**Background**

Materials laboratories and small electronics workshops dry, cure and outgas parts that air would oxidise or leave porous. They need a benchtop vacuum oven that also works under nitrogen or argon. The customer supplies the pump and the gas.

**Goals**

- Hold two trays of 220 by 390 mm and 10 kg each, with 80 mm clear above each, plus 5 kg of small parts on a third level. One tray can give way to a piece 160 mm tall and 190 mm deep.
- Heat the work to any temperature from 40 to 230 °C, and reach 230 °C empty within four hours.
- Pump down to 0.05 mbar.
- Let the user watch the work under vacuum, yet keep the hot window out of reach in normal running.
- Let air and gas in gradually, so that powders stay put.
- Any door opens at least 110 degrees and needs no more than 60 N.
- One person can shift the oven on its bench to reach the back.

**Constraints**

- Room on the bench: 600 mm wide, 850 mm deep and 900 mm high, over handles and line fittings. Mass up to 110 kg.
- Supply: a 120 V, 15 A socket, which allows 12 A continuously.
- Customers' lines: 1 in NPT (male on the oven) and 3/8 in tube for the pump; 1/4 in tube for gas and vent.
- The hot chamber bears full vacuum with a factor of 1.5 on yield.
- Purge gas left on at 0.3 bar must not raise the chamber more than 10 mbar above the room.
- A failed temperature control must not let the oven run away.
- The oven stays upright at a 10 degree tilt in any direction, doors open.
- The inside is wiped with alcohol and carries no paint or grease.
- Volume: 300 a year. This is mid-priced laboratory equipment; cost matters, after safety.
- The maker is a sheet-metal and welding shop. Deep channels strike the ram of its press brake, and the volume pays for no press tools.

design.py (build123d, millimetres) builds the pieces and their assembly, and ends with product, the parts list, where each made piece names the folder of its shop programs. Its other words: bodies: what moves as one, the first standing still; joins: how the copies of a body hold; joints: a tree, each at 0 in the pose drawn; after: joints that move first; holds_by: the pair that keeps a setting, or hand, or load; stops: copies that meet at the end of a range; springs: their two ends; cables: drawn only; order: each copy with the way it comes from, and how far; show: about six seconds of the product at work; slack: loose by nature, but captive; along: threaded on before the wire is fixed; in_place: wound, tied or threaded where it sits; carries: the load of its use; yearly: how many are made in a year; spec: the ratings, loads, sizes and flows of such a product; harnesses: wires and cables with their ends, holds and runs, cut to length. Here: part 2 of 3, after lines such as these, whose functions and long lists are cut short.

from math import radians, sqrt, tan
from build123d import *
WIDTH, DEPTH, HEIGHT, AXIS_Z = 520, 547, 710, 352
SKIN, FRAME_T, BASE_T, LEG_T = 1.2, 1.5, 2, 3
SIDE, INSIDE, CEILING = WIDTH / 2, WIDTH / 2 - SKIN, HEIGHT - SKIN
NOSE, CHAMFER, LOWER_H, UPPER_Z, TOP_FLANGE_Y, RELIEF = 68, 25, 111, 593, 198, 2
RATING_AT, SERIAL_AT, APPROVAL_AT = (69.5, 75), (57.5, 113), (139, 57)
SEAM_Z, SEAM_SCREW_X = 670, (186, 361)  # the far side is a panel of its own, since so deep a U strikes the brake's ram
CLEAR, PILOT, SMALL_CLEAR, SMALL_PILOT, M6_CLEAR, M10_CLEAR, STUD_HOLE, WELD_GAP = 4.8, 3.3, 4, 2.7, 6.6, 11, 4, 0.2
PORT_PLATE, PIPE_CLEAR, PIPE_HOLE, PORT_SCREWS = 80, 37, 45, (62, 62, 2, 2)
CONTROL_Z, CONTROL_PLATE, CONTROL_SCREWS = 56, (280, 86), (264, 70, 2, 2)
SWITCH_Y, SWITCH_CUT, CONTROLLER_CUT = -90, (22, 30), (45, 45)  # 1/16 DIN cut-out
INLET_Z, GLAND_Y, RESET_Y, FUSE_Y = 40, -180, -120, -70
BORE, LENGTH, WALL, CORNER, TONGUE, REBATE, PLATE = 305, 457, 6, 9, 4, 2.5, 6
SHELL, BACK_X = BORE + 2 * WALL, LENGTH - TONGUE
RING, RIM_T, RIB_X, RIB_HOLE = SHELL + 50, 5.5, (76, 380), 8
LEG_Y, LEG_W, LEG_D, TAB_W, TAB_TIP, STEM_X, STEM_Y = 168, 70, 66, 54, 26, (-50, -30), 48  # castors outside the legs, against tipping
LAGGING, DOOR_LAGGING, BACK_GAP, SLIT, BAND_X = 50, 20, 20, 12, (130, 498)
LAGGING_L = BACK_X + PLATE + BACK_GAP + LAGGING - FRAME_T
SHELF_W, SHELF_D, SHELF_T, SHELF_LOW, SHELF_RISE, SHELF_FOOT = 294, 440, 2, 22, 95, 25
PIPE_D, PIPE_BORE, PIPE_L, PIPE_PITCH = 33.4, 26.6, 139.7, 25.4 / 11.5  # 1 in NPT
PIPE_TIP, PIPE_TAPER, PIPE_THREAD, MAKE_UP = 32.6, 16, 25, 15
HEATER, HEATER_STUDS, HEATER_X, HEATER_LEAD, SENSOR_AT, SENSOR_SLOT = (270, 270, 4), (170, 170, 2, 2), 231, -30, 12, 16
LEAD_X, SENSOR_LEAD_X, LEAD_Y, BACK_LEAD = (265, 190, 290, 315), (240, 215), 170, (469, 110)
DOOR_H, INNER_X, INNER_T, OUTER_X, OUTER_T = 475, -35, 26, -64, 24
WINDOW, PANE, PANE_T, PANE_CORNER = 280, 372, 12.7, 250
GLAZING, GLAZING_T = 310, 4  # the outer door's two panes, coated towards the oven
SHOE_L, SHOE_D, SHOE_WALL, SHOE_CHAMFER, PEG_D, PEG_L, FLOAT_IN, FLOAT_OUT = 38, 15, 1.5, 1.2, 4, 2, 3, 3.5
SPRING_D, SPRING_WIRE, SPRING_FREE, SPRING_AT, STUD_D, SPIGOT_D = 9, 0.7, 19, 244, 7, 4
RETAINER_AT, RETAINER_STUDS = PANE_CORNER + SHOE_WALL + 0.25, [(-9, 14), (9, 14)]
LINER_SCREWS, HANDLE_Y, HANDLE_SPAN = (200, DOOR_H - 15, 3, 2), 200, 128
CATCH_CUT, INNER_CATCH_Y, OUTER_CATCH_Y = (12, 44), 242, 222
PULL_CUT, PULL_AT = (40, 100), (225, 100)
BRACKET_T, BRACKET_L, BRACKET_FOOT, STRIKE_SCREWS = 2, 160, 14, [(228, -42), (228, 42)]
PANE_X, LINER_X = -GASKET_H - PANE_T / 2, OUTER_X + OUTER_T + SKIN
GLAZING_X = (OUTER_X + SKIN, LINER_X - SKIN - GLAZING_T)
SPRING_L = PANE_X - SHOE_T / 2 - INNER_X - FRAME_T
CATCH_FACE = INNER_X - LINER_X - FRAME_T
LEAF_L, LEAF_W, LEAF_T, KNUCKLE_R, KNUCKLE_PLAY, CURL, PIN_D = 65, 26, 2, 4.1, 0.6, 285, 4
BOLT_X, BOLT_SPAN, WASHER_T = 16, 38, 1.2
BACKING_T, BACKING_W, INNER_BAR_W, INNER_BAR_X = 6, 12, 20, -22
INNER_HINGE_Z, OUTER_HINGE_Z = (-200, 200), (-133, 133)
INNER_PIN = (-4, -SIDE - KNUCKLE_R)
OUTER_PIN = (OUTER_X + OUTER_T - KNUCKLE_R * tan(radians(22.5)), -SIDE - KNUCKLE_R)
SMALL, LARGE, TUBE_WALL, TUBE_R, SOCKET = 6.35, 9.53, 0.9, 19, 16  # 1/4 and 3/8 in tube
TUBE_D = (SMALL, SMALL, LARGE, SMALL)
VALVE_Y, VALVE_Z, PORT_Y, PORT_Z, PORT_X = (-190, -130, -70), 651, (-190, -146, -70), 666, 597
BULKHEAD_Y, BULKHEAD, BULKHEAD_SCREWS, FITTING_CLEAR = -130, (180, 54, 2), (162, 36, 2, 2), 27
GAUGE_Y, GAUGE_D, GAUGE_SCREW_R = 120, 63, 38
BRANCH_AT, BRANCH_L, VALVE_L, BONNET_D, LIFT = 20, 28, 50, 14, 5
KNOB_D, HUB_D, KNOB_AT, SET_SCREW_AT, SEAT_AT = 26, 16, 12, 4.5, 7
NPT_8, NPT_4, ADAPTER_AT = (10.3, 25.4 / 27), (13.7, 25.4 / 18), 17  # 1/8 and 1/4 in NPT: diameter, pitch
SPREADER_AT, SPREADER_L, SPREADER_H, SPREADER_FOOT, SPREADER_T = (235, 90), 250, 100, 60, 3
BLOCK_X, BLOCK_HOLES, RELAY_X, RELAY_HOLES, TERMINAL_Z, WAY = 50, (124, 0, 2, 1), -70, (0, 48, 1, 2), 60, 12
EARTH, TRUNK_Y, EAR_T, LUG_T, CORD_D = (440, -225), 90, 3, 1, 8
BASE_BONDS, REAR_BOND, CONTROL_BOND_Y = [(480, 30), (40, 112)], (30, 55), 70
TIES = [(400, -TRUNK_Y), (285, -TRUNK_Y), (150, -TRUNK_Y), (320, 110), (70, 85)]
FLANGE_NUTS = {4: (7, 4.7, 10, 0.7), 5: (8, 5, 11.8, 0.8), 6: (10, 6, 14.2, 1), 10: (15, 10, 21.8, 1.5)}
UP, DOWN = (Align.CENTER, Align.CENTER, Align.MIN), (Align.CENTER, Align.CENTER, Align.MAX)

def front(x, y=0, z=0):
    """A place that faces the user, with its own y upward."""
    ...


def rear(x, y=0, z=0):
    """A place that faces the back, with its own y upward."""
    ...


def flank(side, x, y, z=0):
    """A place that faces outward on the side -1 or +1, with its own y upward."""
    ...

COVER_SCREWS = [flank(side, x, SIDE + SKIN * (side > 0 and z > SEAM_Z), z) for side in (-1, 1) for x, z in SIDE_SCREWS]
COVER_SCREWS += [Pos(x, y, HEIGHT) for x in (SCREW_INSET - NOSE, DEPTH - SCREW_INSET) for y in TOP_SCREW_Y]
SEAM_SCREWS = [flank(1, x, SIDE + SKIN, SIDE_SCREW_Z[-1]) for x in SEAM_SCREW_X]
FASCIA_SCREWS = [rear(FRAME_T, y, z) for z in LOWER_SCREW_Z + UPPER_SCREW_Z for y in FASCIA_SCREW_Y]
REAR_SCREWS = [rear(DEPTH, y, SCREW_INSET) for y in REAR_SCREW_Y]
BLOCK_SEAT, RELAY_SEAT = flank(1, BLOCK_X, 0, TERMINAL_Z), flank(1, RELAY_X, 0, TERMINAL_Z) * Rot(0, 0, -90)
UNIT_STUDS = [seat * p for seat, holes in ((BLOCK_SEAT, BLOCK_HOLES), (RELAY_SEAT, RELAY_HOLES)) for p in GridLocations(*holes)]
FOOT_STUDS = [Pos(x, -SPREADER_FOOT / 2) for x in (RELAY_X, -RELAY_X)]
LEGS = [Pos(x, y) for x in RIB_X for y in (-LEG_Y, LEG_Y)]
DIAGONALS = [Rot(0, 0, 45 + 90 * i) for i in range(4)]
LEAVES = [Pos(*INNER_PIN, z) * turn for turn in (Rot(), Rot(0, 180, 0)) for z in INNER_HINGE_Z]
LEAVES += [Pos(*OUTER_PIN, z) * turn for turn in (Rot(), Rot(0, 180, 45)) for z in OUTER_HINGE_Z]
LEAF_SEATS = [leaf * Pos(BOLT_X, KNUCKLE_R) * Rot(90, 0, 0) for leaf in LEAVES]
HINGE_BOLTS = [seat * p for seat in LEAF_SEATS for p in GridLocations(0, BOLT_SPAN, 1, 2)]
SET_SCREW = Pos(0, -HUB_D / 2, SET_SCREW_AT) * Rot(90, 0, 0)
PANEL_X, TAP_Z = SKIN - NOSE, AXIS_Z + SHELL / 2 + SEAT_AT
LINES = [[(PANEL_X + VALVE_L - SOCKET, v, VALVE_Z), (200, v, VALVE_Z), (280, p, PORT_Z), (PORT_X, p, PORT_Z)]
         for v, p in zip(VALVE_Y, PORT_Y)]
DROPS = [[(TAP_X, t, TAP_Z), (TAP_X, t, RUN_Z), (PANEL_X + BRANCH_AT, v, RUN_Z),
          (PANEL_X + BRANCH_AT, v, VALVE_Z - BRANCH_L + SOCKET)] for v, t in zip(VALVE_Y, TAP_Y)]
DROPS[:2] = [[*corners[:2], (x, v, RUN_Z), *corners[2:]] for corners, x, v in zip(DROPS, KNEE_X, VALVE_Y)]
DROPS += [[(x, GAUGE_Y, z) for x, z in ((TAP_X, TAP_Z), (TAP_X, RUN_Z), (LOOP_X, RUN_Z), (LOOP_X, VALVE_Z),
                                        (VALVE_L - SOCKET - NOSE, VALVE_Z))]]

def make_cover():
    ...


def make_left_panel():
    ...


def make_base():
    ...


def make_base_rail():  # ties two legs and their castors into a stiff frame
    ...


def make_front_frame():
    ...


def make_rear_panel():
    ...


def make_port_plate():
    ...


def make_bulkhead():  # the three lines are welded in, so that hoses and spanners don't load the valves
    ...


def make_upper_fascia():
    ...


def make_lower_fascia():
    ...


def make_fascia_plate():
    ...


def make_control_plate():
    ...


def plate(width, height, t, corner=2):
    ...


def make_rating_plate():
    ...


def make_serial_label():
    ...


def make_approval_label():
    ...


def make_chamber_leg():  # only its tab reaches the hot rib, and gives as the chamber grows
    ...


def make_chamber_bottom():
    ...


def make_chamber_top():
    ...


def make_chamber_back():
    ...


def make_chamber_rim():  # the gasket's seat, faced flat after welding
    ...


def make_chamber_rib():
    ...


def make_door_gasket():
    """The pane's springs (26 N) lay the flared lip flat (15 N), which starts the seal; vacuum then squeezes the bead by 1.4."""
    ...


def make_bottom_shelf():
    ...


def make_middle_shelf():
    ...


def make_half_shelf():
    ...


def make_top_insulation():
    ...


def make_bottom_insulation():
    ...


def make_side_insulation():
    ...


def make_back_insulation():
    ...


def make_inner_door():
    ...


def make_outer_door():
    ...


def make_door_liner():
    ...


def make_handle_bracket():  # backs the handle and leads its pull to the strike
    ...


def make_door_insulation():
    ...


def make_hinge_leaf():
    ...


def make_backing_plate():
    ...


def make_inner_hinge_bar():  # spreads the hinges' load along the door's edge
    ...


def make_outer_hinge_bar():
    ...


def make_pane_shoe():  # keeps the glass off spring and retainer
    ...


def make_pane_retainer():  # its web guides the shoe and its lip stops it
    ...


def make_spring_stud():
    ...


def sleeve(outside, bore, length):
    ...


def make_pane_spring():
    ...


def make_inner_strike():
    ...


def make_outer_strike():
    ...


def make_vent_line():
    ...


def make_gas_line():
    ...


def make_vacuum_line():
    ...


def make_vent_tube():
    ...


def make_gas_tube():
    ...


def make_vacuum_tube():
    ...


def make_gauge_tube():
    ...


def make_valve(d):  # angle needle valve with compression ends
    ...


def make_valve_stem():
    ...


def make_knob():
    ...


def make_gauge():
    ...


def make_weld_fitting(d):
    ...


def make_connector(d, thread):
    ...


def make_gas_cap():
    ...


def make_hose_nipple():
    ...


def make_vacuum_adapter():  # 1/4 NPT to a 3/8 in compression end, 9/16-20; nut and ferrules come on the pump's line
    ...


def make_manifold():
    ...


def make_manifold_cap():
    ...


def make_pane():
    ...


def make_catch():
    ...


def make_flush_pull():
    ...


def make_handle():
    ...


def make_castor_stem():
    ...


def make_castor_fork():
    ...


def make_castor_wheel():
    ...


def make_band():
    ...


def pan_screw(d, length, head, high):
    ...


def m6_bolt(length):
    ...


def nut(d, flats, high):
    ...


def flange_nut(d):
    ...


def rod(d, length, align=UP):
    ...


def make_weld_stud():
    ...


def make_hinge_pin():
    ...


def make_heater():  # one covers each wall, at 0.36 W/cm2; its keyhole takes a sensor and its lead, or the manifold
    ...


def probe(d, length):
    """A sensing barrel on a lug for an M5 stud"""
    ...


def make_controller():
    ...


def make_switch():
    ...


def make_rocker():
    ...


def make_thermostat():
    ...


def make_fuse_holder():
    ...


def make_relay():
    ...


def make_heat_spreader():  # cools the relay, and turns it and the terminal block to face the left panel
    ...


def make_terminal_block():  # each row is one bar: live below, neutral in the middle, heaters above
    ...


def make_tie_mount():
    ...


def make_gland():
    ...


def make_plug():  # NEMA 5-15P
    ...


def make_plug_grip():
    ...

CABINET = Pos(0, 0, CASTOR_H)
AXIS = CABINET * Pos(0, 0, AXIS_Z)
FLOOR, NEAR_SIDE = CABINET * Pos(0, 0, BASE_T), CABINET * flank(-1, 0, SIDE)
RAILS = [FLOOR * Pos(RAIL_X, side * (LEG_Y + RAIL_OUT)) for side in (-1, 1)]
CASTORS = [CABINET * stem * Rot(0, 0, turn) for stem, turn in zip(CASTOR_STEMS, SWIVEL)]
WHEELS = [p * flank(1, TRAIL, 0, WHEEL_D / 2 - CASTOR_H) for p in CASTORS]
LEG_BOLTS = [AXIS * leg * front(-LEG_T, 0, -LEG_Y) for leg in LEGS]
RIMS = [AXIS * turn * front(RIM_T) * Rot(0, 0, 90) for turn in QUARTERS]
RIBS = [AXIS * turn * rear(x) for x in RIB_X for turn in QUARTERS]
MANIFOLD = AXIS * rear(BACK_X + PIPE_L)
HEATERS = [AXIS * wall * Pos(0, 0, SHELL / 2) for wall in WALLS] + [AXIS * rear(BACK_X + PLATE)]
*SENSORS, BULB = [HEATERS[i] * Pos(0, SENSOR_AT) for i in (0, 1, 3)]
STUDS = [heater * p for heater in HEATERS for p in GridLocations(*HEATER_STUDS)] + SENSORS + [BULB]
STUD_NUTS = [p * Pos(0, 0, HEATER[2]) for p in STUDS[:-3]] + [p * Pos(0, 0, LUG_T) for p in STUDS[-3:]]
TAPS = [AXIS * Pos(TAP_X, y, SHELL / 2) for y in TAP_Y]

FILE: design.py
VALVES = [CABINET * front(PANEL_X, y, VALVE_Z) for y in VALVE_Y]
PORTS = [CABINET * rear(PORT_X, y, PORT_Z) for y in PORT_Y]
GAUGE = CABINET * front(-NOSE, GAUGE_Y, VALVE_Z)
CONTROLS = CABINET * front(-NOSE - SKIN, 0, CONTROL_Z)
SWITCH = CONTROLS * Pos(-SWITCH_Y, 0)
GLAND, THERMOSTAT = CABINET * rear(DEPTH, GLAND_Y, INLET_Z), CABINET * rear(DEPTH - SKIN, RESET_Y, INLET_Z)
SPREADER = FLOOR * Pos(SPREADER_AT)
BLOCK, RELAY = SPREADER * BLOCK_SEAT, SPREADER * RELAY_SEAT
BAY_STUDS = [SPREADER * p * Pos(0, 0, -t) for places, t in ((FOOT_STUDS, BASE_T), (UNIT_STUDS, SPREADER_T)) for p in places]
BAY_NUTS = [SPREADER * p * Pos(0, 0, t) for places, t in ((FOOT_STUDS, SPREADER_T), (UNIT_STUDS, EAR_T)) for p in places]
FUSE, EARTH_LUG = CABINET * rear(DEPTH, FUSE_Y, INLET_Z), FLOOR * Pos(*EARTH, FLANGE_NUTS[4][1])
BOND_STUDS = [CABINET * Pos(at) for at in BASE_BONDS] + [CABINET * front(DEPTH, *REAR_BOND), CABINET * rear(-NOSE - SKIN, CONTROL_BOND_Y, CONTROL_Z)]
BOND_LUGS = [p * Pos(0, 0, t) for p, t in zip(BOND_STUDS, (BASE_T, BASE_T, SKIN, SKIN))]
PLUG = Pos(606, -200, 521) * Rot(0, 5, -30)
# The oven is shipped with its cord looped over the gas and vacuum lines, on transit tape that the user peels off
CORD_TAIL = [[600, -197, 600], [590, -185, 680], [578, -174, 738]]
CORD_LOOP = [[585, -124, 740], [618, -138, 680], [628, -112, 645], [612, -84, 675], [582, -92, 740]]
CORD_DROP = [[562, -45, 745], [555, -70, 650], [560, -120, 530], [569, -160, 415], [584, -185, 295], [594, -185, 205]]
CORNERS = [AXIS * rear(INNER_X + FRAME_T) * turn for turn in DIAGONALS]
RETAINERS = [p * Pos(0, RETAINER_AT) for p in CORNERS]
SHOES = [AXIS * rear(PANE_X) * turn * Pos(0, PANE_CORNER + SHOE_WALL) * Rot(90, 0, 0) for turn in DIAGONALS]
BACKINGS = [AXIS * p * Pos(0, 0, -SKIN - FRAME_T) for p in LEAF_SEATS[:2]]
OUTER_BAR = AXIS * Pos(0, 0, -OUTER_HINGE_Z[0]) * LEAF_SEATS[6] * Pos(0, 0, -SKIN)
BRACKET = AXIS * rear(OUTER_X + SKIN, HANDLE_Y)
HANDLE_SCREWS = [BRACKET * Pos(0, s * HANDLE_SPAN / 2, BRACKET_T) for s in (-1, 1)]
SHELVES = AXIS * Pos(BACK_X - SHELF_D - 5, 0, SHELF_LOW - BORE / 2)

if __name__ == "__main__":
    screw, small_screw, small_nut = pan_screw(4.2, 9.5, 8, 3.5), pan_screw(3.5, 9.5, 6.6, 2.9), flange_nut(4)
    fascia_plate, leg, rib, leaf, backing = make_fascia_plate(), make_chamber_leg(), make_chamber_rib(), make_hinge_leaf(), make_backing_plate()
    fork, wheel, heater, knob, catch = make_castor_fork(), make_castor_wheel(), make_heater(), make_knob(), make_catch()
    assembly = Compound(children=[
        CABINET * make_base(),  # Base-1
        CABINET * make_front_frame(),  # Front frame-1
        CABINET * make_cover(),  # Cover-1
        CABINET * make_left_panel(),  # Left panel-1
        CABINET * make_rear_panel(),  # Rear panel-1
        AXIS * rear(DEPTH) * make_port_plate(),  # Port plate-1
        CABINET * make_upper_fascia(),  # Upper fascia-1
        CABINET * make_lower_fascia(),  # Lower fascia-1
        *[CABINET * Pos(-WELD_GAP, 0, z) * fascia_plate for z in (0, LOWER_H - SKIN, UPPER_Z)],  # Fascia plate
        CONTROLS * Pos(0, 0, -SKIN) * make_control_plate(),  # Control plate-1
        NEAR_SIDE * Pos(RATING_AT) * make_rating_plate(),  # Rating plate-1
        NEAR_SIDE * Pos(SERIAL_AT) * make_serial_label(),  # Serial label-1
        NEAR_SIDE * Pos(APPROVAL_AT) * make_approval_label(),  # Approval label-1
        *[CABINET * p * screw for p in COVER_SCREWS + SEAM_SCREWS],  # Cover screw
        *[CABINET * p * screw for p in FASCIA_SCREWS],  # Fascia screw
        *[CABINET * p * screw for p in REAR_SCREWS],  # Rear screw
        *[AXIS * rear(DEPTH + SKIN) * p * screw for p in GridLocations(*PORT_SCREWS)],  # Rear screw
        *[CABINET * rear(DEPTH, BULKHEAD_Y, PORT_Z) * p * screw for p in GridLocations(*BULKHEAD_SCREWS)],  # Rear screw
        *[CONTROLS * p * screw for p in GridLocations(*CONTROL_SCREWS)],  # Control screw
        *[p * make_castor_stem() for p in CASTORS],  # Castor stem
        *[p * fork for p in CASTORS],  # Castor fork
        *[p * wheel for p in WHEELS],  # Castor wheel
        *[p * Pos(0, 0, BASE_T + LEG_T) * flange_nut(10) for p in CASTORS],  # Castor nut
        *[p * make_base_rail() for p in RAILS],  # Base rail
        *[FLOOR * p * Pos(0, 0, LEG_T) * leg for p in LEGS],  # Chamber leg
        *[p * m6_bolt(20) for p in LEG_BOLTS],  # Leg bolt
        *[AXIS * p * rear(PLATE, 0, -LEG_Y) * flange_nut(6) for p in LEGS],  # Leg nut
        AXIS * Rot(180, 0, 0) * make_chamber_bottom(),  # Chamber bottom-1
        AXIS * make_chamber_top(),  # Chamber top-1
        AXIS * rear(BACK_X) * make_chamber_back(),  # Chamber back-1
        *[p * make_chamber_rim() for p in RIMS],  # Chamber rim
        *[p * rib for p in RIBS],  # Chamber rib
        MANIFOLD * make_manifold(),  # Manifold-1
        MANIFOLD * make_manifold_cap(),  # Manifold cap-1
        AXIS * front(0) * make_door_gasket(),  # Door gasket-1
        SHELVES * make_bottom_shelf(),  # Bottom shelf-1
        SHELVES * Pos(0, 0, SHELF_RISE) * make_middle_shelf(),  # Middle shelf-1
        SHELVES * Pos(SHELF_D / 2, 0, 2 * SHELF_RISE) * make_half_shelf(),  # Half shelf-1
        *[p * make_weld_stud() for p in STUDS],  # Weld stud
        *[p * flange_nut(5) for p in STUD_NUTS],  # Stud nut
        *[p * heater for p in HEATERS],  # Heater
        *[p * probe(5, 20) for p in SENSORS],  # Thermocouple
        BULB * probe(6, 42),  # Thermostat bulb-1
        AXIS * Pos(0, 0, RING / 2) * make_top_insulation(),  # Top insulation-1
        AXIS * Pos(0, 0, -RING / 2 - LAGGING) * make_bottom_insulation(),  # Bottom insulation-1
        *[AXIS * flank(s, FRAME_T + LAGGING_L / 2, RING / 2) * make_side_insulation() for s in (-1, 1)],  # Side insulation
        AXIS * rear(BACK_X + PLATE + BACK_GAP) * make_back_insulation(),  # Back insulation-1
        *[AXIS * rear(x) * make_band() for x in BAND_X],  # Band
        *[TAPS[i] * make_weld_fitting(SMALL) for i in (0, 1, 3)],  # Small weld fitting
        TAPS[2] * make_weld_fitting(LARGE),  # Large weld fitting-1
        CABINET * Pos(DROPS[0][0]) * make_vent_tube(),  # Vent tube-1
        CABINET * Pos(DROPS[1][0]) * make_gas_tube(),  # Gas tube-1
        CABINET * Pos(DROPS[2][0]) * make_vacuum_tube(),  # Vacuum tube-1
        CABINET * Pos(DROPS[3][0]) * make_gauge_tube(),  # Gauge tube-1
        CABINET * Pos(LINES[0][0]) * make_vent_line(),  # Vent line-1
        CABINET * Pos(LINES[1][0]) * make_gas_line(),  # Gas line-1
        CABINET * Pos(LINES[2][0]) * make_vacuum_line(),  # Vacuum line-1
        *[p * make_valve(SMALL) for p in VALVES[:2]],  # Small valve
        *[p * make_valve_stem() for p in VALVES[:2]],  # Small valve stem
        VALVES[2] * make_valve(LARGE),  # Vacuum valve-1
        VALVES[2] * make_valve_stem(),  # Vacuum valve stem-1
        *[p * Pos(0, 0, SKIN) * nut(BONNET_D, 19, 4) for p in VALVES],  # Panel nut
        *[p * Pos(0, 0, KNOB_AT) * knob for p in VALVES],  # Knob
        *[p * Pos(0, 0, KNOB_AT) * SET_SCREW * rod(4, 5, DOWN) for p in VALVES],  # Set screw
        GAUGE * make_gauge(),  # Gauge-1
        *[GAUGE * Pos(0, 0, 2) * p * small_screw for p in PolarLocations(GAUGE_SCREW_R, 3, 90)],  # Gauge screw
        CABINET * rear(DEPTH - SKIN - BULKHEAD[2], BULKHEAD_Y, PORT_Z) * make_bulkhead(),  # Bulkhead-1
        PORTS[0] * make_connector(SMALL, NPT_8[0]),  # Vent connector-1
        PORTS[0] * Pos(0, 0, ADAPTER_AT) * nut(NPT_8[0], 16, 20),  # Vent coupling-1
        PORTS[0] * Pos(0, 0, ADAPTER_AT + 20) * make_hose_nipple(),  # Hose nipple-1
        PORTS[1] * make_gas_cap(),  # Gas cap-1
        PORTS[2] * make_connector(LARGE, NPT_4[0]),  # Vacuum connector-1
        PORTS[2] * Pos(0, 0, ADAPTER_AT) * make_vacuum_adapter(),  # Vacuum adapter-1
        AXIS * make_inner_door(),  # Inner door-1
        AXIS * rear(PANE_X) * make_pane(),  # Pane-1
        *[p * make_pane_shoe() for p in SHOES],  # Pane shoe
        *[p * make_pane_retainer() for p in RETAINERS],  # Pane retainer
        *[p * Pos(0, SPRING_AT) * make_spring_stud() for p in CORNERS],  # Spring stud
        *[p * Pos(0, SPRING_AT) * make_pane_spring() for p in CORNERS],  # Pane spring
        *[p * Pos(*at, -FRAME_T) * rod(4, 10) for p in RETAINERS for at in RETAINER_STUDS],  # Retainer stud
        *[p * Pos(*at, FRAME_T) * small_nut for p in RETAINERS for at in RETAINER_STUDS],  # Retainer nut
        AXIS * Pos(-CATCH_FACE, SIDE - FRAME_T) * make_inner_strike(),  # Inner strike-1
        AXIS * front(0, INNER_CATCH_Y) * catch,  # Inner catch-1
        AXIS * front(INNER_X, OUTER_CATCH_Y) * catch,  # Outer catch-1
        AXIS * front(INNER_X, *PULL_AT) * make_flush_pull(),  # Flush pull-1
        AXIS * make_outer_door(),  # Outer door-1
        AXIS * rear(OUTER_X + SKIN) * make_door_insulation(),  # Door insulation-1
        *[AXIS * rear(x) * plate(GLAZING, GLAZING, GLAZING_T) for x in GLAZING_X],  # Door glass
        AXIS * rear(LINER_X - SKIN) * make_door_liner(),  # Door liner-1
        AXIS * rear(LINER_X, OUTER_CATCH_Y) * make_outer_strike(),  # Outer strike-1
        *[AXIS * rear(LINER_X) * p * small_screw for p in [*GridLocations(*LINER_SCREWS), *map(Pos, STRIKE_SCREWS)]],  # Liner screw
        AXIS * front(OUTER_X, HANDLE_Y) * make_handle(),  # Handle-1
        BRACKET * make_handle_bracket(),  # Handle bracket-1
        *[p * sleeve(8, 4.1, 0.9) for p in HANDLE_SCREWS],  # Handle washer
        *[p * Pos(0, 0, 0.9) * pan_screw(4, 12, 8, 3.1) for p in HANDLE_SCREWS],  # Handle screw
        *[AXIS * p * leaf for p in LEAVES],  # Hinge leaf
        *[AXIS * p * Pos(0, 0, LEAF_L / 2) * make_hinge_pin() for p in LEAVES[:2] + LEAVES[4:6]],  # Hinge pin
        *[p * backing for p in BACKINGS],  # Backing plate
        AXIS * flank(-1, INNER_BAR_X, SIDE - FRAME_T) * make_inner_hinge_bar(),  # Inner hinge bar-1
        OUTER_BAR * make_outer_hinge_bar(),  # Outer hinge bar-1
        *[AXIS * p * Pos(0, 0, LEAF_T) * sleeve(12, 6.1, WASHER_T) for p in HINGE_BOLTS],  # Hinge washer
        *[AXIS * p * Pos(0, 0, LEAF_T + WASHER_T) * m6_bolt(12) for p in HINGE_BOLTS],  # Hinge bolt
        CONTROLS * make_controller(),  # Controller-1
        SWITCH * make_switch(),  # Power switch-1
        SWITCH * make_rocker(),  # Rocker-1
        THERMOSTAT * make_thermostat(),  # Safety thermostat-1
        THERMOSTAT * Pos(0, 0, SKIN) * nut(10, 16, 5),  # Thermostat nut-1
        FUSE * make_fuse_holder(),  # Fuse holder-1
        FUSE * Pos(0, 0, -SKIN - 6) * nut(12, 18, 6),  # Holder nut-1
        BLOCK * make_terminal_block(),  # Terminal block-1
        SPREADER * make_heat_spreader(),  # Heat spreader-1
        RELAY * make_relay(),  # Relay-1
        *[p * rod(4, 16) for p in BAY_STUDS],  # Bay stud
        *[p * small_nut for p in BAY_NUTS],  # Bay nut
        CABINET * Pos(*EARTH) * rod(4, 16),  # Earth stud-1
        *[p * small_nut for p in (FLOOR * Pos(*EARTH), EARTH_LUG * Pos(0, 0, LUG_T))],  # Earth nut
        *[p * rod(4, 10) for p in BOND_STUDS],  # Bonding stud
        *[p * Pos(0, 0, LUG_T) * small_nut for p in BOND_LUGS],  # Bonding nut
        *[FLOOR * Pos(*at) * make_tie_mount() for at in TIES],  # Tie mount
        GLAND * make_gland(),  # Cord gland-1
        GLAND * Pos(0, 0, -SKIN - 8) * nut(16, 24, 8),  # Gland nut-1
        PLUG * make_plug(),  # Plug-1
        PLUG * make_plug_grip(),  # Plug grip-1
    ])


def copies(name, last, first=1):
    return [f"{name}-{i}" for i in range(first, last + 1)]


def point(place, *at):
    return list((place * Pos(*at)).position)


def way(place, *along):
    return [round(v, 4) for v in (place * Pos(*along)).position - place.position]


def put(names, side=(0, 0, 1), travel=40):
    return {"put": [names] if isinstance(names, str) else names, "from": list(side), "travel": travel}


def put_each(name, places, first=1, sign=1, travel=20):
    """Steps that bring each copy in along its own axis."""
    sides = {}
    for i, place in enumerate(places, first):
        sides.setdefault(tuple(way(place, 0, 0, sign)), []).append(f"{name}-{i}")
    return [put(names, side, travel) for side, names in sides.items()]


def group(name, first, *steps):
    return {"group": name, "steps": [{"put": [first]}, *steps]}


def hinge(n, leaf):
    """Two leaves and their pin, riveted on the bench."""
    return group(f"hinge {n}", f"Hinge leaf-{leaf}", put(f"Hinge leaf-{leaf + 2}", way(LEAVES[leaf + 1], 1, 0, 0)),
                 put(f"Hinge pin-{n}", travel=80))


def made(material, finish, *names, **more):
    return {n: {"folder": n.lower().replace(" ", "_"), "material": material, "finish": finish, **more} for n in names}


def bought(what, material, finish, *threads, **more):
    return {"bought": what, "material": material, "finish": finish, "threads": list(threads), **more}


def standard(what, *names, **more):
    return {n: {"bought": what, "material": STAINLESS, "finish": BRIGHT, **more} for n in names}


def locking(d, *names):
    _, high, _, pitch = FLANGE_NUTS[d]
    return standard(f"serrated flange nut M{d}, DIN 6923", *names, threads=[thread(False, d, pitch, 0, high)])


def thread(male, d, pitch, start, end, y=0):
    return {"male": male, "d": d, "pitch": pitch, "from": [0, y, start], "to": [0, y, end]}


def joined(how, host, *others):
    return [[other, host, how] for other in others]


def end(copy, by, place, at, out, row=(1, 0, 0), pitch=8):
    """A wire end, given in its unit's own axes."""
    return {"on": copy, "by": by, "at": point(place, *at), "out": way(place, *out), "row": way(place, *row), "pitch": pitch}


def bay(x, y, z):
    return point(FLOOR, x, y, z)


def tie(n):
    return {"tie": f"Tie mount-{n}", "at": bay(*TIES[n - 1], 9), "along": [1, 0, 0]}


def branch(x, y, z, along=(1, 0, 0)):
    return {"at": bay(x, y, z), "along": list(along)}


def bond(name, after, n, length, out, panel_out, *via):
    """Earths a panel that carries live parts, also while it is unscrewed; the panel's end is bolted on at the bench."""
    return {"name": name, "after": after,
            "ends": {"base": end(f"Bonding stud-{n}", "ring M4", BOND_LUGS[n - 1], (0, 0, 0), out, (0, 0, 1)),
                     "panel": end(f"Bonding stud-{n + 2}", "ring M4", BOND_LUGS[n + 1], (0, 0, 0), panel_out, (0, 0, 1))},
            "runs": [["base", length, *via, "panel"]], "wires": [["PE", "base.1", "panel.1", "AWG14 green-yellow"]]}


def block_ways(*ways):
    """Ferrules in the terminal block, each given by the net of its bar and its way, 1 to 8 from the front."""
    spots = [((4.5 - n) * WAY, {"L2": -WAY, "N2": 0, "HEAT": WAY}[net], 20) for net, n in ways]
    return {**end("Terminal block-1", "ferrule", BLOCK, [sum(v) / len(spots) for v in zip(*spots)], (0, 0, 1), LEFT),
            "pins": {str(i): point(BLOCK, *spot) for i, spot in enumerate(spots, 1)}}


def drop(x, y=LEAD_Y):
    """Down through a hole in the bottom insulation."""
    return [bay(x, y, 168), bay(x, y, 112)]


def probe_lead(n, length, height):
    """Along the heater's slot, then down through the insulation."""
    x = SENSOR_LEAD_X[n - 1]
    return {"via": [f"probe{n}", length, point(SENSORS[n - 1], 0, -150, 4), bay(x, LEAD_Y, height), bay(x, LEAD_Y, 95),
                    bay(150, 150, 45), "fork"], "cover": "grey braid", "dressed": True}


def heater_leads(n, column, length, *via):
    """Each heater's own leads, good for 450 C, run in a glass sleeve to ways of their own on the heater and neutral bars."""
    return {"name": f"Heater {n}", "after": "@chamber",
            "ends": {"heater": end(f"Heater-{n}", "lead", HEATERS[n - 1], (HEATER_LEAD, -HEATER[1] / 2, 3), (0, -1, 0), pitch=3),
                     "block": block_ways(("HEAT", column), ("N2", column))},
            "runs": [{"via": ["heater", length, *via, point(BLOCK, (4.5 - column) * WAY, WAY, 50), "block"],
                      "cover": "white sleeve", "dressed": True}],
            "wires": [["HEAT", "block.1", "heater.1", f"{HOT_WIRE} red", 2.1], ["N2", "heater.2", "block.2", f"{HOT_WIRE} white", 2.1]]}


STAINLESS, BRUSHED, BRIGHT, BRASS, BLACK = "stainless steel 304", "brushed stainless steel", "stainless steel", "brass C360", "black plastic"
HARDENED = "stainless steel 420"  # for screws and studs that form a thread or clinch in 304
FRONT, BACK, RIGHT, LEFT, BELOW = (-1, 0, 0), (1, 0, 0), (0, -1, 0), (0, 1, 0), (0, 0, -1)
AMPS, INNER_OPEN, OUTER_OPEN = 10.4, 143, 188
CASTOR = "swivel castor 75 mm with M10 stem and side brake, 60 kg"
SMALL_VALVE, LARGE_VALVE = (f"angle needle valve with PTFE packing, panel mount, {size} in compression ends, stainless ferrules"
                            for size in ("1/4", "3/8"))
ROCKER = "rocker switch, two-pole, 16 A 125 V, with green lamp"
# Bulb and thermocouples sit on the heated walls, which run hotter than the shelves; the controller is calibrated to the shelves
CUT_OUT = "capillary safety thermostat, manual reset thermal cut-out 330 C, 16 A 125 V"
HOT_WIRE = "AWG18 nickel in mica and glass braid"
MAINS_PLUG = "mains plug NEMA 5-15P, 15 A 125 V, with cord grip"
VALVE_NAMES = ("vent", "gas", "vacuum")
VALVE_BODIES, STEMS = copies("Small valve", 2) + ["Vacuum valve-1"], copies("Small valve stem", 2) + ["Vacuum valve stem-1"]
FITTINGS = ["Small weld fitting-1", "Small weld fitting-2", "Large weld fitting-1", "Small weld fitting-3"]
TUBES, REAR_LINES = ["Vent tube-1", "Gas tube-1", "Vacuum tube-1", "Gauge tube-1"], ["Vent line-1", "Gas line-1", "Vacuum line-1"]
VESSEL = ["Chamber bottom-1", "Chamber top-1", "Chamber back-1"]
RINGS = [copies("Chamber rib", 4), copies("Chamber rib", 8, 5), copies("Chamber rim", 4)]

product = {
    "name": "Benchtop vacuum oven",
    "yearly": 300,
    "pieces": {
        **made(STAINLESS, BRUSHED, "Base", "Front frame", "Cover", "Left panel", "Rear panel", "Port plate", "Upper fascia",
               "Lower fascia", "Fascia plate", "Control plate", "Inner door", "Outer door", "Door liner"),
        **made(STAINLESS, BRIGHT, "Base rail", "Chamber leg", "Chamber bottom", "Chamber top", "Chamber back", "Chamber rim", "Chamber rib",
               "Vent tube", "Gas tube", "Vacuum tube", "Gauge tube", "Vent line", "Gas line", "Vacuum line",
               "Pane retainer", "Spring stud", "Pane spring", "Hinge leaf", "Backing plate", "Inner hinge bar", "Outer hinge bar",
               "Handle bracket", "Bulkhead"),
        **made("stainless steel 430", BRIGHT, "Inner strike", "Outer strike"),
        **made("aluminium 5052-H32", "aluminium", "Bottom shelf", "Middle shelf", "Half shelf", "Heat spreader", "Rating plate"),
        **made("silicone", "#b5402a rubber", "Door gasket"),
        **made("PTFE", "white plastic", "Pane shoe", flexible=True),
        **made("polyester film", "white plastic", "Serial label", "Approval label"),
        **standard("TAPPING 4.2x9.5", "Cover screw", "Fascia screw", "Rear screw", "Control screw", material=HARDENED),
        **standard("TAPPING 3.5x9.5", "Gauge screw", "Liner screw", material=HARDENED),
        **standard("ISO7045 M4x12", "Handle screw"),
        **standard("ISO4026 M4x5", "Set screw"),
        **standard("ISO4017 M6x12", "Hinge bolt"),
        **standard("ISO4017 M6x20", "Leg bolt"),
        **standard("serrated lock washer M4, NF E 25-511", "Handle washer"),
        **standard("serrated lock washer M6, NF E 25-511", "Hinge washer"),
        **locking(4, "Earth nut", "Bonding nut", "Bay nut", "Retainer nut"),
        **locking(5, "Stud nut"),
        **locking(6, "Leg nut"),
        **locking(10, "Castor nut"),
        **standard("ISO4035 M12x1", "Holder nut"),
        **standard("ISO4035 M10x1", "Thermostat nut"),
        **standard("ISO4035 M16x1.5", "Gland nut"),
        **standard("STUD M4x16", "Earth stud", "Bay stud", material=HARDENED),
        **standard("STUD M4x10", "Bonding stud", "Retainer stud", material=HARDENED),
        **standard(f"RIVET {PIN_D}x{LEAF_L}", "Hinge pin"),
        "Cord gland": {"bought": "GLAND M16", "finish": BLACK},
        "Weld stud": bought("weld stud M5 x 12, ISO 13918", STAINLESS, BRIGHT, thread(True, 5, 0.8, 0, 12)),
        "Castor stem": bought(CASTOR, "mild steel S235", "zinc steel", thread(True, 10, 1.5, 0, 25), grams=70),
        "Castor fork": bought(CASTOR, "mild steel S235", "zinc steel", grams=210),
        "Castor wheel": bought(CASTOR, "PA6", "dark grey plastic", grams=130),
        "Pane": bought(f"tempered glass pane {PANE} x {PANE} x {PANE_T}, corners clipped", "glass", "clear", grams=4370),
        "Door glass": bought(f"tempered oven-door glass {GLAZING} x {GLAZING} x {GLAZING_T}, heat-reflecting coat on one face",
                             "glass", "clear", grams=960),
        **{f"{name} insulation": bought(f"glass wool slab {t} mm, 48 kg/m3, 450 C, cut to size and wrapped in foil ({name.lower()})",
                                        "glass wool", "aluminium", grams=grams)
           for name, t, grams in (("Top", LAGGING, 660), ("Bottom", LAGGING, 660), ("Side", LAGGING, 520), ("Back", LAGGING, 360),
                                  ("Door", DOOR_LAGGING, 120))},
        # The outer door comes open with 26 N at the handle, half of what would move the inner door; that has a pull of its own
        "Inner catch": bought("snap-in magnetic catch, 60 N, 150 C", "PA6-GF30", BLACK, grams=30),
        "Outer catch": bought("snap-in magnetic catch, 25 N, 150 C", "PA6-GF30", BLACK, grams=30),
        "Flush pull": bought("snap-in flush pull for a 40 x 100 cut-out", "PA6-GF30", BLACK),
        "Handle": bought("pull handle, 128 centres, M4", "bakelite", BLACK,
                         *[thread(False, 4, 0.7, 0, 12, s * HANDLE_SPAN / 2) for s in (-1, 1)]),
        "Band": bought("stainless banding strap 12 x 0.5", STAINLESS, BRIGHT, flexible=True),
        "Manifold": bought("pipe nipple 1 in x 5-1/2 in, schedule 40, ASTM A733, taper threaded 1 NPT at one end", STAINLESS, BRIGHT,
                           thread(True, PIPE_D, PIPE_PITCH, 0, -PIPE_THREAD)),
        "Manifold cap": bought("pipe cap 1 in NPT, sealed with PTFE tape", STAINLESS, BRIGHT, thread(False, PIPE_D, PIPE_PITCH, -MAKE_UP, 4)),
        "Small weld fitting": bought("weld connector, 1/8 pipe to 1/4 in compression end", STAINLESS, BRIGHT),
        "Large weld fitting": bought("weld connector, 1/4 pipe to 3/8 in compression end", STAINLESS, BRIGHT),
        **{name: bought(what, BRASS, "brass", thread(True, BONNET_D, 1, 0, 10), thread(False, 8, 1, -14, 10))
           for name, what in (("Small valve", SMALL_VALVE), ("Vacuum valve", LARGE_VALVE))},
        "Small valve stem": bought(SMALL_VALVE, STAINLESS, BRIGHT, thread(True, 8, 1, -19, 8)),
        "Vacuum valve stem": bought(LARGE_VALVE, STAINLESS, BRIGHT, thread(True, 8, 1, -19, 8)),
        "Panel nut": bought("panel nut M14 x 1", BRASS, "brass", thread(False, BONNET_D, 1, 0, 4)),
        "Knob": bought("fluted valve knob 26 mm, bore 6", "bakelite", BLACK,
                       {"male": False, "d": 4, "pitch": 0.7, "from": point(SET_SCREW, 0, 0), "to": point(SET_SCREW, 0, 0, -5)}),
        "Gauge": bought("dial vacuum gauge 63 mm, 0 to 30 inHg, front flange, 1/4 in compression end", STAINLESS, BRIGHT, grams=180),
        "Vent connector": bought("compression connector, 1/4 in tube to 1/8 NPT", STAINLESS, BRIGHT, thread(True, *NPT_8, 7, ADAPTER_AT + 7)),
        "Vent coupling": bought("hexagon coupling 1/8 NPT", BRASS, "brass", thread(False, *NPT_8, 0, 20)),
        "Hose nipple": bought("quick-connect nipple 1/8 NPT", BRASS, "bronze", thread(True, *NPT_8, -7, 1)),
        "Gas cap": bought("compression cap for 1/4 in tube", STAINLESS, BRIGHT),
        "Vacuum connector": bought("compression connector, 3/8 in tube to 1/4 NPT", STAINLESS, BRIGHT, thread(True, *NPT_4, 7, ADAPTER_AT + 7)),
        "Vacuum adapter": bought("female connector, 1/4 NPT to 3/8 in compression end 9/16-20", BRASS, "brass",
                                 thread(False, *NPT_4, 0, 12), thread(True, 14.3, 1.27, 28, 38)),
        "Heater": bought("mica plate heater 120 V 250 W, 270 x 270, with pressure plate and leads", STAINLESS, "steel", grams=1400),
        "Thermocouple": bought("thermocouple type J on M5 lug, screened lead", STAINLESS, BRIGHT),
        "Safety thermostat": bought(CUT_OUT, "galvanised steel DX51D", "zinc steel", thread(True, 10, 1, 0, 8), grams=70),
        "Thermostat bulb": bought("sensing bulb of the capillary safety thermostat, on M5 lug", STAINLESS, BRIGHT, grams=10),
        "Fuse holder": bought("panel fuse holder with fuse 6.3 x 32, 15 A 250 V", "PBT-GF30 V0", BLACK, thread(True, 12, 1, 0, -12), grams=12),
        "Controller": bought("PID temperature controller 1/16 DIN, 120 V 5 W, two LED displays", "PC V0", BLACK, grams=180),
        "Power switch": bought(ROCKER, "PA6 V0", BLACK, grams=15),
        "Rocker": bought(ROCKER, "PC V0", "green plastic", grams=3),
        "Relay": bought("solid-state relay 25 A 120 V, input 3 to 32 V DC", "PBT-GF30 V0", BLACK, grams=100),
        "Terminal block": bought("push-in terminal block, three bars (live, neutral, heaters) of eight ways, 20 A 300 V", "PA6 V0", "white plastic", grams=90),
        "Tie mount": bought("self-adhesive cable tie mount 19 x 19", "PA6", "white plastic"),
        "Plug": bought(MAINS_PLUG, "PA6", BLACK, grams=50),
        "Plug grip": bought(MAINS_PLUG, "PA6", "#f0e8d0 plastic", grams=20),
    },

    "bodies": {
        "cabinet": ["Base-1"],
        "inner door": ["Inner door-1", "Inner strike-1", "Outer catch-1", "Flush pull-1", *copies("Pane retainer", 4), *copies("Spring stud", 4),
                       *copies("Pane spring", 4), *copies("Retainer stud", 8), *copies("Retainer nut", 8), "Inner hinge bar-1",
                       *copies("Hinge leaf", 6, 3), *copies("Hinge pin", 4, 3), *copies("Hinge washer", 12, 5), *copies("Hinge bolt", 12, 5)],
        "pane": ["Pane-1", *copies("Pane shoe", 4)],
        "outer door": ["Outer door-1", "Door insulation-1", "Door liner-1", "Outer strike-1", "Handle-1", *copies("Handle screw", 2),
                       *copies("Handle washer", 2), "Handle bracket-1", *copies("Door glass", 2), *copies("Liner screw", 8), "Outer hinge bar-1",
                       *copies("Hinge leaf", 8, 7), *copies("Hinge washer", 16, 13), *copies("Hinge bolt", 16, 13)],
        **{f"{name} knob": [STEMS[i], f"Knob-{i + 1}", f"Set screw-{i + 1}"] for i, name in enumerate(VALVE_NAMES)},
        **{f"castor {i}": [f"Castor fork-{i}"] for i in range(1, 5)},
        **{f"wheel {i}": [f"Castor wheel-{i}"] for i in range(1, 5)},
        "rocker": ["Rocker-1"],
        "plug": ["Plug-1", "Plug grip-1"],
    },
    "joins": [
        # TIG: back, ports and side seams are sealed from inside and the seams dressed flush; ribs are stitched on, studs shot on
        *joined("weld", "Chamber bottom-1", "Chamber top-1", "Chamber back-1", *[quarter for ring in RINGS for quarter in ring[2:]]),
        *joined("weld", "Chamber top-1", "Chamber back-1", *FITTINGS, *[quarter for ring in RINGS for quarter in ring[:2]]),
        *[[ring[i - 1], ring[i], "weld"] for ring in RINGS for i in range(4)],
        *joined("weld", "Chamber back-1", "Manifold-1"),
        *[[f"Weld stud-{i}", VESSEL[2 if p.position.X > BACK_X else p.position.Z > AXIS.position.Z], "weld"] for i, p in enumerate(STUDS, 1)],
        *joined("weld", "Bulkhead-1", *REAR_LINES),
        *[[f"Chamber leg-{i + 1}", f"Base rail-{i % 2 + 1}", "weld"] for i in range(4)],
        # Spot and tack welds in the sheet work
        *joined("weld", "Base-1", *copies("Base rail", 2)),
        *joined("weld", "Front frame-1", "Base-1", *copies("Backing plate", 2)),
        *joined("weld", "Lower fascia-1", *copies("Fascia plate", 2)),
        *joined("weld", "Upper fascia-1", "Fascia plate-3"),
        *joined("weld", "Inner door-1", "Inner strike-1", "Inner hinge bar-1", *copies("Spring stud", 4)),
        *joined("weld", "Outer door-1", "Outer hinge bar-1"),
        *joined("weld", "Door liner-1", "Outer strike-1"),
        *[[fitting, pipe, "crimp"] for fitting, pipe in zip(FITTINGS + VALVE_BODIES + ["Gauge-1"], TUBES * 2)],
        *[[fitting, pipe, "crimp"] for fitting, pipe in zip(VALVE_BODIES + ["Vent connector-1", "Gas cap-1", "Vacuum connector-1"], REAR_LINES * 2)],
        *joined("clamp", "Door gasket-1", "Chamber bottom-1", "Chamber top-1"),
        *joined("clamp", "Pane-1", *copies("Pane shoe", 4)),
        # The insulation is strapped round the ribs
        *[[band, slab, "tie"] for band in copies("Band", 2) for slab in ("Top insulation-1", "Bottom insulation-1")],
        *joined("glue", "Bottom insulation-1", "Back insulation-1", *copies("Side insulation", 2)),  # foil tape on the cool side
        *joined("snap", "Control plate-1", "Controller-1", "Power switch-1"),
        ["Inner catch-1", "Front frame-1", "snap"], *joined("snap", "Inner door-1", "Outer catch-1", "Flush pull-1"),
        *joined("glue", "Cover-1", "Rating plate-1", "Serial label-1", "Approval label-1"),
        *joined("glue", "Base-1", *copies("Tie mount", len(TIES))),
        ["Door insulation-1", "Outer door-1", "glue"],
        ["Door glass-1", "Outer door-1", "glue"], ["Door glass-2", "Door liner-1", "glue"],  # silicone good for 250 C
        *joined("press", "Base-1", "Earth stud-1", *copies("Bay stud", 2), *copies("Bonding stud", 2)),
        *joined("press", "Heat spreader-1", *copies("Bay stud", 6, 3)),
        *joined("press", "Inner door-1", *copies("Retainer stud", 8)),
        ["Bonding stud-3", "Rear panel-1", "press"], ["Bonding stud-4", "Control plate-1", "press"],
        ["Bottom shelf-1", "Chamber bottom-1", "rests"], ["Middle shelf-1", "Bottom shelf-1", "rests"],
        ["Half shelf-1", "Middle shelf-1", "rests"],
    ],
    "joints": [
        {"name": "inner door", "type": "hinge", "on": "cabinet", "moves": "inner door", "at": point(AXIS, *INNER_PIN), "axis": [0, 0, 1],
         "range": [0, INNER_OPEN], "holds_by": ["Inner catch-1", "Inner strike-1"]},
        {"name": "outer door", "type": "hinge", "on": "inner door", "moves": "outer door", "at": point(AXIS, *OUTER_PIN), "axis": [0, 0, 1],
         "range": [0, OUTER_OPEN], "holds_by": ["Outer catch-1", "Outer strike-1"]},
        {"name": "float", "type": "slide", "on": "inner door", "moves": "pane", "at": point(AXIS, PANE_X, 0), "axis": [1, 0, 0],
         "range": [-FLOAT_OUT, FLOAT_IN], "after": {"inner door": 30}},
        *[{"name": name, "type": "screw", "on": "cabinet", "moves": f"{name} knob", "at": point(p, 0, 0), "axis": FRONT,
           "pitch": 1, "range": [0, 360 * LIFT]} for name, p in zip(VALVE_NAMES, VALVES)],
        *[{"name": f"swivel {i}", "type": "hinge", "on": "cabinet", "moves": f"castor {i}", "at": point(p, 0, 0), "axis": [0, 0, 1]}
          for i, p in enumerate(CASTORS, 1)],
        *[{"name": f"wheel {i}", "type": "hinge", "on": f"castor {i}", "moves": f"wheel {i}", "at": point(p, 0, 0), "axis": way(p, 0, 0, 1)}
          for i, p in enumerate(WHEELS, 1)],
        {"name": "power", "type": "hinge", "on": "cabinet", "moves": "rocker", "at": point(SWITCH, 0, 0), "axis": LEFT,
         "range": [0, 20], "holds_by": ["Power switch-1", "Rocker-1"]},
        {"name": "dangle", "type": "ball", "on": "cabinet", "moves": "plug", "at": point(PLUG, 0, 0, 22), "axis": [0, 0, 1],
         "range": [-10, 10], "slack": True},
    ],
    "stops": [
        # The doors have no stay: they open until the hinge bolts' heads meet
        {"joint": "inner door", "at": 0, "between": ["Inner strike-1", "Inner catch-1"]},
        {"joint": "inner door", "at": INNER_OPEN, "between": ["Hinge bolt-6", "Hinge bolt-1"]},
        {"joint": "outer door", "at": 0, "between": ["Outer strike-1", "Outer catch-1"]},
        {"joint": "outer door", "at": OUTER_OPEN, "between": ["Hinge bolt-14", "Hinge bolt-9"]},
        {"joint": "float", "at": FLOAT_IN, "between": ["Pane shoe-1", "Pane retainer-1"]},
        {"joint": "float", "at": -FLOAT_OUT, "between": ["Pane shoe-1", "Spring stud-1"]},
        *[{"joint": name, "at": at, "between": [stem, body]} for name, stem, body in zip(VALVE_NAMES, STEMS, VALVE_BODIES)
          for at in (0, 360 * LIFT)],
    ],
    "springs": [{"copy": f"Pane spring-{i}", "from": ["inner door", point(p, 0, SPRING_AT)], "to": ["pane", point(p, 0, SPRING_AT, SPRING_L)]}
                for i, p in enumerate(CORNERS, 1)],
    # The safety thermostat's capillary
    "cables": [{"d": 1.5, "finish": BRIGHT, "through": [
        ["cabinet", point(BULB, 0, -51, 3), BELOW], *[["cabinet", at, BELOW] for at in drop(HEATER_X, -LEAD_Y)],
        ["cabinet", bay(330, -105, 100), BACK], ["cabinet", bay(490, RESET_Y, 95), BACK],
        ["cabinet", point(THERMOSTAT, 0, 17, -16), BELOW]]}],
    "harnesses": [
        {"name": "Mains", "after": "Plug-1",
         "ends": {"plug": end("Plug grip-1", "mould", PLUG, (0, 0, 22), (0, 0, 1)),
                  "sheath": {"by": "strip", "at": point(GLAND, 0, 0, -25), "along": FRONT},
                  "earth": end("Earth stud-1", "ring M4", EARTH_LUG, (0, 0, 0), LEFT, (0, 0, 1)),
                  "fuse": end("Fuse holder-1", "spade 6.3", FUSE, (0, 0, -42), BELOW),
                  "cutout": end("Safety thermostat-1", "spade 6.3", THERMOSTAT, (0, 0, -32), BELOW, pitch=14),
                  "relay": end("Relay-1", "ferrule", RELAY, (0, -29, 16), RIGHT, pitch=28),
                  "block": block_ways(("L2", 3), ("L2", 2), ("L2", 1), ("N2", 3), ("N2", 2), ("HEAT", 1)),
                  "switch": {**end("Power switch-1", "spade 6.3", SWITCH, (0, 0, -24), BELOW),
                             "pins": {str(i): point(SWITCH * p, 0, 0, -24) for i, p in enumerate(GridLocations(11, 14, 2, 2), 1)}},
                  "supply": end("Controller-1", "ferrule", CONTROLS, (12, -12, -100), BELOW)},
         "holds": {"gland": {"by": "Cord gland-1", "at": point(GLAND, 0, 0, 12), "along": BACK},
                   **{f"hook{i}": {"by": "tape", "on": REAR_LINES[i], "along": LEFT,
                                   "at": point(PORTS[i], 0, (TUBE_D[i] + CORD_D) / 2, -30)} for i in (1, 2)},
                   "inlet": branch(440, -140, 30), "t1": tie(1), "across": branch(345, -TRUNK_Y, 12), "t2": tie(2), "t3": tie(3),
                   "to front": branch(115, -TRUNK_Y, 15), "t4": tie(4), "to block": branch(270, 112, 16)},
         # Switch and controller have slack for the control plate to be drawn out
         "runs": [["plug", 262, *CORD_TAIL, "hook1", 365, *CORD_LOOP, "hook2", 712, *CORD_DROP, "gland", 37, "sheath"],
                  {"via": ["sheath", 100, "inlet"], "cover": "sleeve"},
                  ["inlet", 75, "t1", 57, "across", 62, "t2", 137, "t3", 37, "to front"],
                  ["inlet", 145, "earth"], ["inlet", 100, "fuse"], ["inlet", 70, "cutout"],
                  {"via": ["to front", 310, bay(55, -105, 20), bay(45, -110, 50), bay(100, -105, 70), bay(70, -95, 98), bay(5, -90, 60),
                           "switch"], "cover": "ties"},
                  ["to front", 230, bay(70, -60, 20), bay(110, -35, 25), bay(135, -20, 50), "supply"],
                  {"via": ["across", 280, bay(385, -40, 10), bay(390, 70, 10), bay(365, 110, 10), "t4", 52, "to block"], "cover": "ties"},
                  ["to block", 100, bay(250, 135, 45), "block"], ["to block", 90, bay(228, 108, 35), "relay"]],
         "cables": [{"kind": "3xAWG14 cable", "d": CORD_D, "from": "plug", "to": "sheath",
                     "cores": [["L", "1", "1", "black", AMPS], ["N", "2", "2", "white", AMPS], ["PE", "3", "3", "green-yellow"]]}],
         "wires": [["PE", "sheath.3", "earth.1", "AWG14 green-yellow"],
                   ["L", "sheath.1", "fuse.1", "AWG14 black", AMPS], ["N", "sheath.2", "switch.3", "AWG14 white", AMPS],
                   ["L0", "fuse.2", "cutout.1", "AWG14 PTFE black", AMPS], ["L1", "cutout.2", "switch.1", "AWG14 PTFE black", AMPS],
                   ["L2", "switch.2", "block.1", "AWG14 PTFE black", AMPS], ["N2", "switch.4", "block.4", "AWG14 PTFE white", AMPS],
                   ["L2", "block.2", "supply.1", "AWG18 PTFE black", 0.05], ["N2", "block.5", "supply.2", "AWG18 PTFE white", 0.05],
                   ["L2", "block.3", "relay.1", "AWG14 PTFE black", AMPS], ["HEAT", "relay.2", "block.6", "AWG14 PTFE red", AMPS]]},
        {"name": "Control", "after": "@controls",
         "ends": {"controller": end("Controller-1", "ferrule", CONTROLS, (-15, 0, -100), BELOW, LEFT),
                  "relay": end("Relay-1", "ferrule", RELAY, (0, 29, 16), LEFT, pitch=25),
                  **{f"probe{i}": end(f"Thermocouple-{i}", "lead", p, (0, -29, 2.5), RIGHT, pitch=1.5) for i, p in enumerate(SENSORS, 1)}},
         "holds": {"t5": tie(5), "fork": branch(98, 102, 25)},
         "runs": [{"via": ["controller", 240, bay(90, 20, 60), bay(90, 45, 35), bay(35, 55, 15), "t5"], "cover": "ties"},
                  ["t5", 41, "fork", 55, "relay"], probe_lead(1, 417, 168), probe_lead(2, 404, 186)],
         "wires": [["DRIVE+", "controller.1", "relay.1", "AWG20 PTFE orange", 0.02], ["DRIVE-", "controller.2", "relay.2", "AWG20 PTFE blue", 0.02],
                   *[[net, f"probe{i}.{pin}", f"controller.{pin + 2}", f"AWG24 type J {metal} in glass braid {colour}", 0.001]
                     for i in (1, 2) for pin, net, metal, colour in ((1, "TC+", "iron", "white"), (2, "TC-", "constantan", "red"))]]},
        bond("Rear earth", "@rear", 1, 130, LEFT, FRONT),
        bond("Front earth", "@controls", 2, 240, RIGHT, BACK, bay(25, 75, 35), bay(70, 70, 60), bay(55, 70, 95), bay(0, 70, 62)),
        heater_leads(1, 5, 186, *drop(LEAD_X[0])),
        heater_leads(2, 4, 236, bay(LEAD_X[1], LEAD_Y, 188), *drop(LEAD_X[1])),
        heater_leads(3, 6, 520, bay(261, 176, 511), bay(LEAD_X[2], 176, 440), bay(LEAD_X[2], 176, 210), *drop(LEAD_X[2])),
        heater_leads(4, 7, 531, bay(201, -163, 174), bay(290, 60, 174), bay(LEAD_X[3], LEAD_Y, 180), drop(LEAD_X[3])[1]),
        heater_leads(5, 8, 455, bay(464, -30, 180), bay(*BACK_LEAD, 180), bay(*BACK_LEAD, 80), bay(350, 118, 90), bay(330, 160, 90)),
    ],
    "order": [
        {"put": ["Base-1"]},
        put(["Earth stud-1", *copies("Bay stud", 2), *copies("Bonding stud", 2)], BELOW),
        *[group(f"rail {i}", f"Base rail-{i}", put([f"Chamber leg-{i}", f"Chamber leg-{i + 2}"])) for i in (1, 2)],
        put("@rail 1"),
        put("@rail 2"),
        group("frame", "Front frame-1", *put_each("Backing plate", BACKINGS, sign=-1)),
        put("@frame", FRONT),
        *[put([f"Castor stem-{i}", f"Castor fork-{i}", f"Castor wheel-{i}"], BELOW) for i in range(1, 5)],
        put(copies("Castor nut", 4)),
        group("terminals", "Heat spreader-1", put(copies("Bay stud", 6, 3), RIGHT), put(["Terminal block-1", "Relay-1"], LEFT),
              put(copies("Bay nut", 6, 3), LEFT)),
        put(["Earth nut-1", *copies("Tie mount", len(TIES))]),
        put("@terminals"),
        put(copies("Bay nut", 2)),
        put("Bottom insulation-1", travel=650),
        group("chamber", "Chamber bottom-1", put("Chamber top-1"), put(FITTINGS),
              *[put(quarter, way(p, 1, 1, 0)) for quarter, p in zip(sum(RINGS, []), RIBS + RIMS)],
              put("Chamber back-1", BACK), put("Manifold-1", BACK), *put_each("Weld stud", STUDS),
              *put_each("Heater", HEATERS, travel=150), *put_each("Thermocouple", SENSORS), *put_each("Stud nut", STUDS[:-1])),
        {"put": ["@chamber"], "path": [[15, 0, 0], [0, 0, 600]]},
        put(copies("Leg bolt", 4), FRONT, 25),
        *[{"put": [f"Leg nut-{i}"], "path": [[12, 0, 0], [0, p.position.Y / 2, 0]]} for i, p in enumerate(LEGS, 1)],
        put("Thermostat bulb-1", RIGHT),  # it first comes up through the insulation on its capillary
        put(f"Stud nut-{len(STUDS)}", RIGHT),
        {"put": TUBES, "path": [[0, 0, 20], [120, 0, 0], [0, 0, 200]]},
        *[put([body, stem]) for body, stem in zip(VALVE_BODIES, STEMS)],
        put("Side insulation-1", BACK, 540),
        put("Side insulation-2", BACK, 540),
        put("Top insulation-1", BACK, 540),
        put("Back insulation-1", BACK, 150),
        {"put": copies("Band", 2), "in_place": "tied"},
        group("lines", "Bulkhead-1", put(REAR_LINES, FRONT, 60)),
        put("@lines", BACK, 60),
        group("lower fascia", "Lower fascia-1", put("Fascia plate-1", BELOW), put("Fascia plate-2")),
        put("@lower fascia", FRONT),
        group("upper fascia", "Upper fascia-1", put("Fascia plate-3", BELOW)),
        put("@upper fascia", FRONT, 110),
        put(copies("Fascia screw", 8), BACK, 20),
        put([*copies("Panel nut", 3), "Gauge-1", "Inner catch-1"], FRONT, 60),
        put(copies("Knob", 3) + copies("Gauge screw", 3), FRONT),
        put(copies("Set screw", 3), BELOW, 15),
        group("controls", "Control plate-1", put("Bonding stud-4", FRONT), put("Bonding nut-4", BACK), put("Controller-1", FRONT, 110),
              put(["Power switch-1", "Rocker-1"], FRONT)),
        put("@controls", FRONT, 110),
        put(copies("Control screw", 4), FRONT),
        group("rear", "Rear panel-1", put("Bonding stud-3", BACK), put(["Cord gland-1", "Fuse holder-1"], BACK, 50),
              put(["Gland nut-1", "Holder nut-1", "Bonding nut-3", "Safety thermostat-1"], FRONT), put("Thermostat nut-1", BACK)),
        put("@rear", BACK, 100),
        put("Port plate-1", BACK, 60),
        put(copies("Rear screw", 11), BACK),
        put(["Manifold cap-1", "Vent connector-1", "Gas cap-1", "Vacuum connector-1"], BACK),
        put(["Vent coupling-1", "Vacuum adapter-1"], BACK),
        put("Hose nipple-1", BACK),
        put(["Plug-1", "Plug grip-1"], BACK),
        {"put": ["Earth nut-2"], "path": [[0, 0, 30], [0, -60, 0]]},
        {"put": copies("Bonding nut", 2), "path": [[0, 0, 30], [0, 260, 0]]},
        put("Cover-1", travel=720),
        {"put": ["Left panel-1"], "path": [[0, 0, SEAM_Z - HEIGHT], [0, 40, 0]]},
        *put_each("Cover screw", COVER_SCREWS + SEAM_SCREWS),
        put("Door gasket-1", FRONT),
        *[put(f"{name} shelf-1", FRONT, 470) for name in ("Bottom", "Middle", "Half")],
        hinge(1, 1), hinge(2, 2), hinge(3, 5), hinge(4, 6),
        group("pane", "Pane-1", *put_each("Pane shoe", SHOES, sign=-1)),
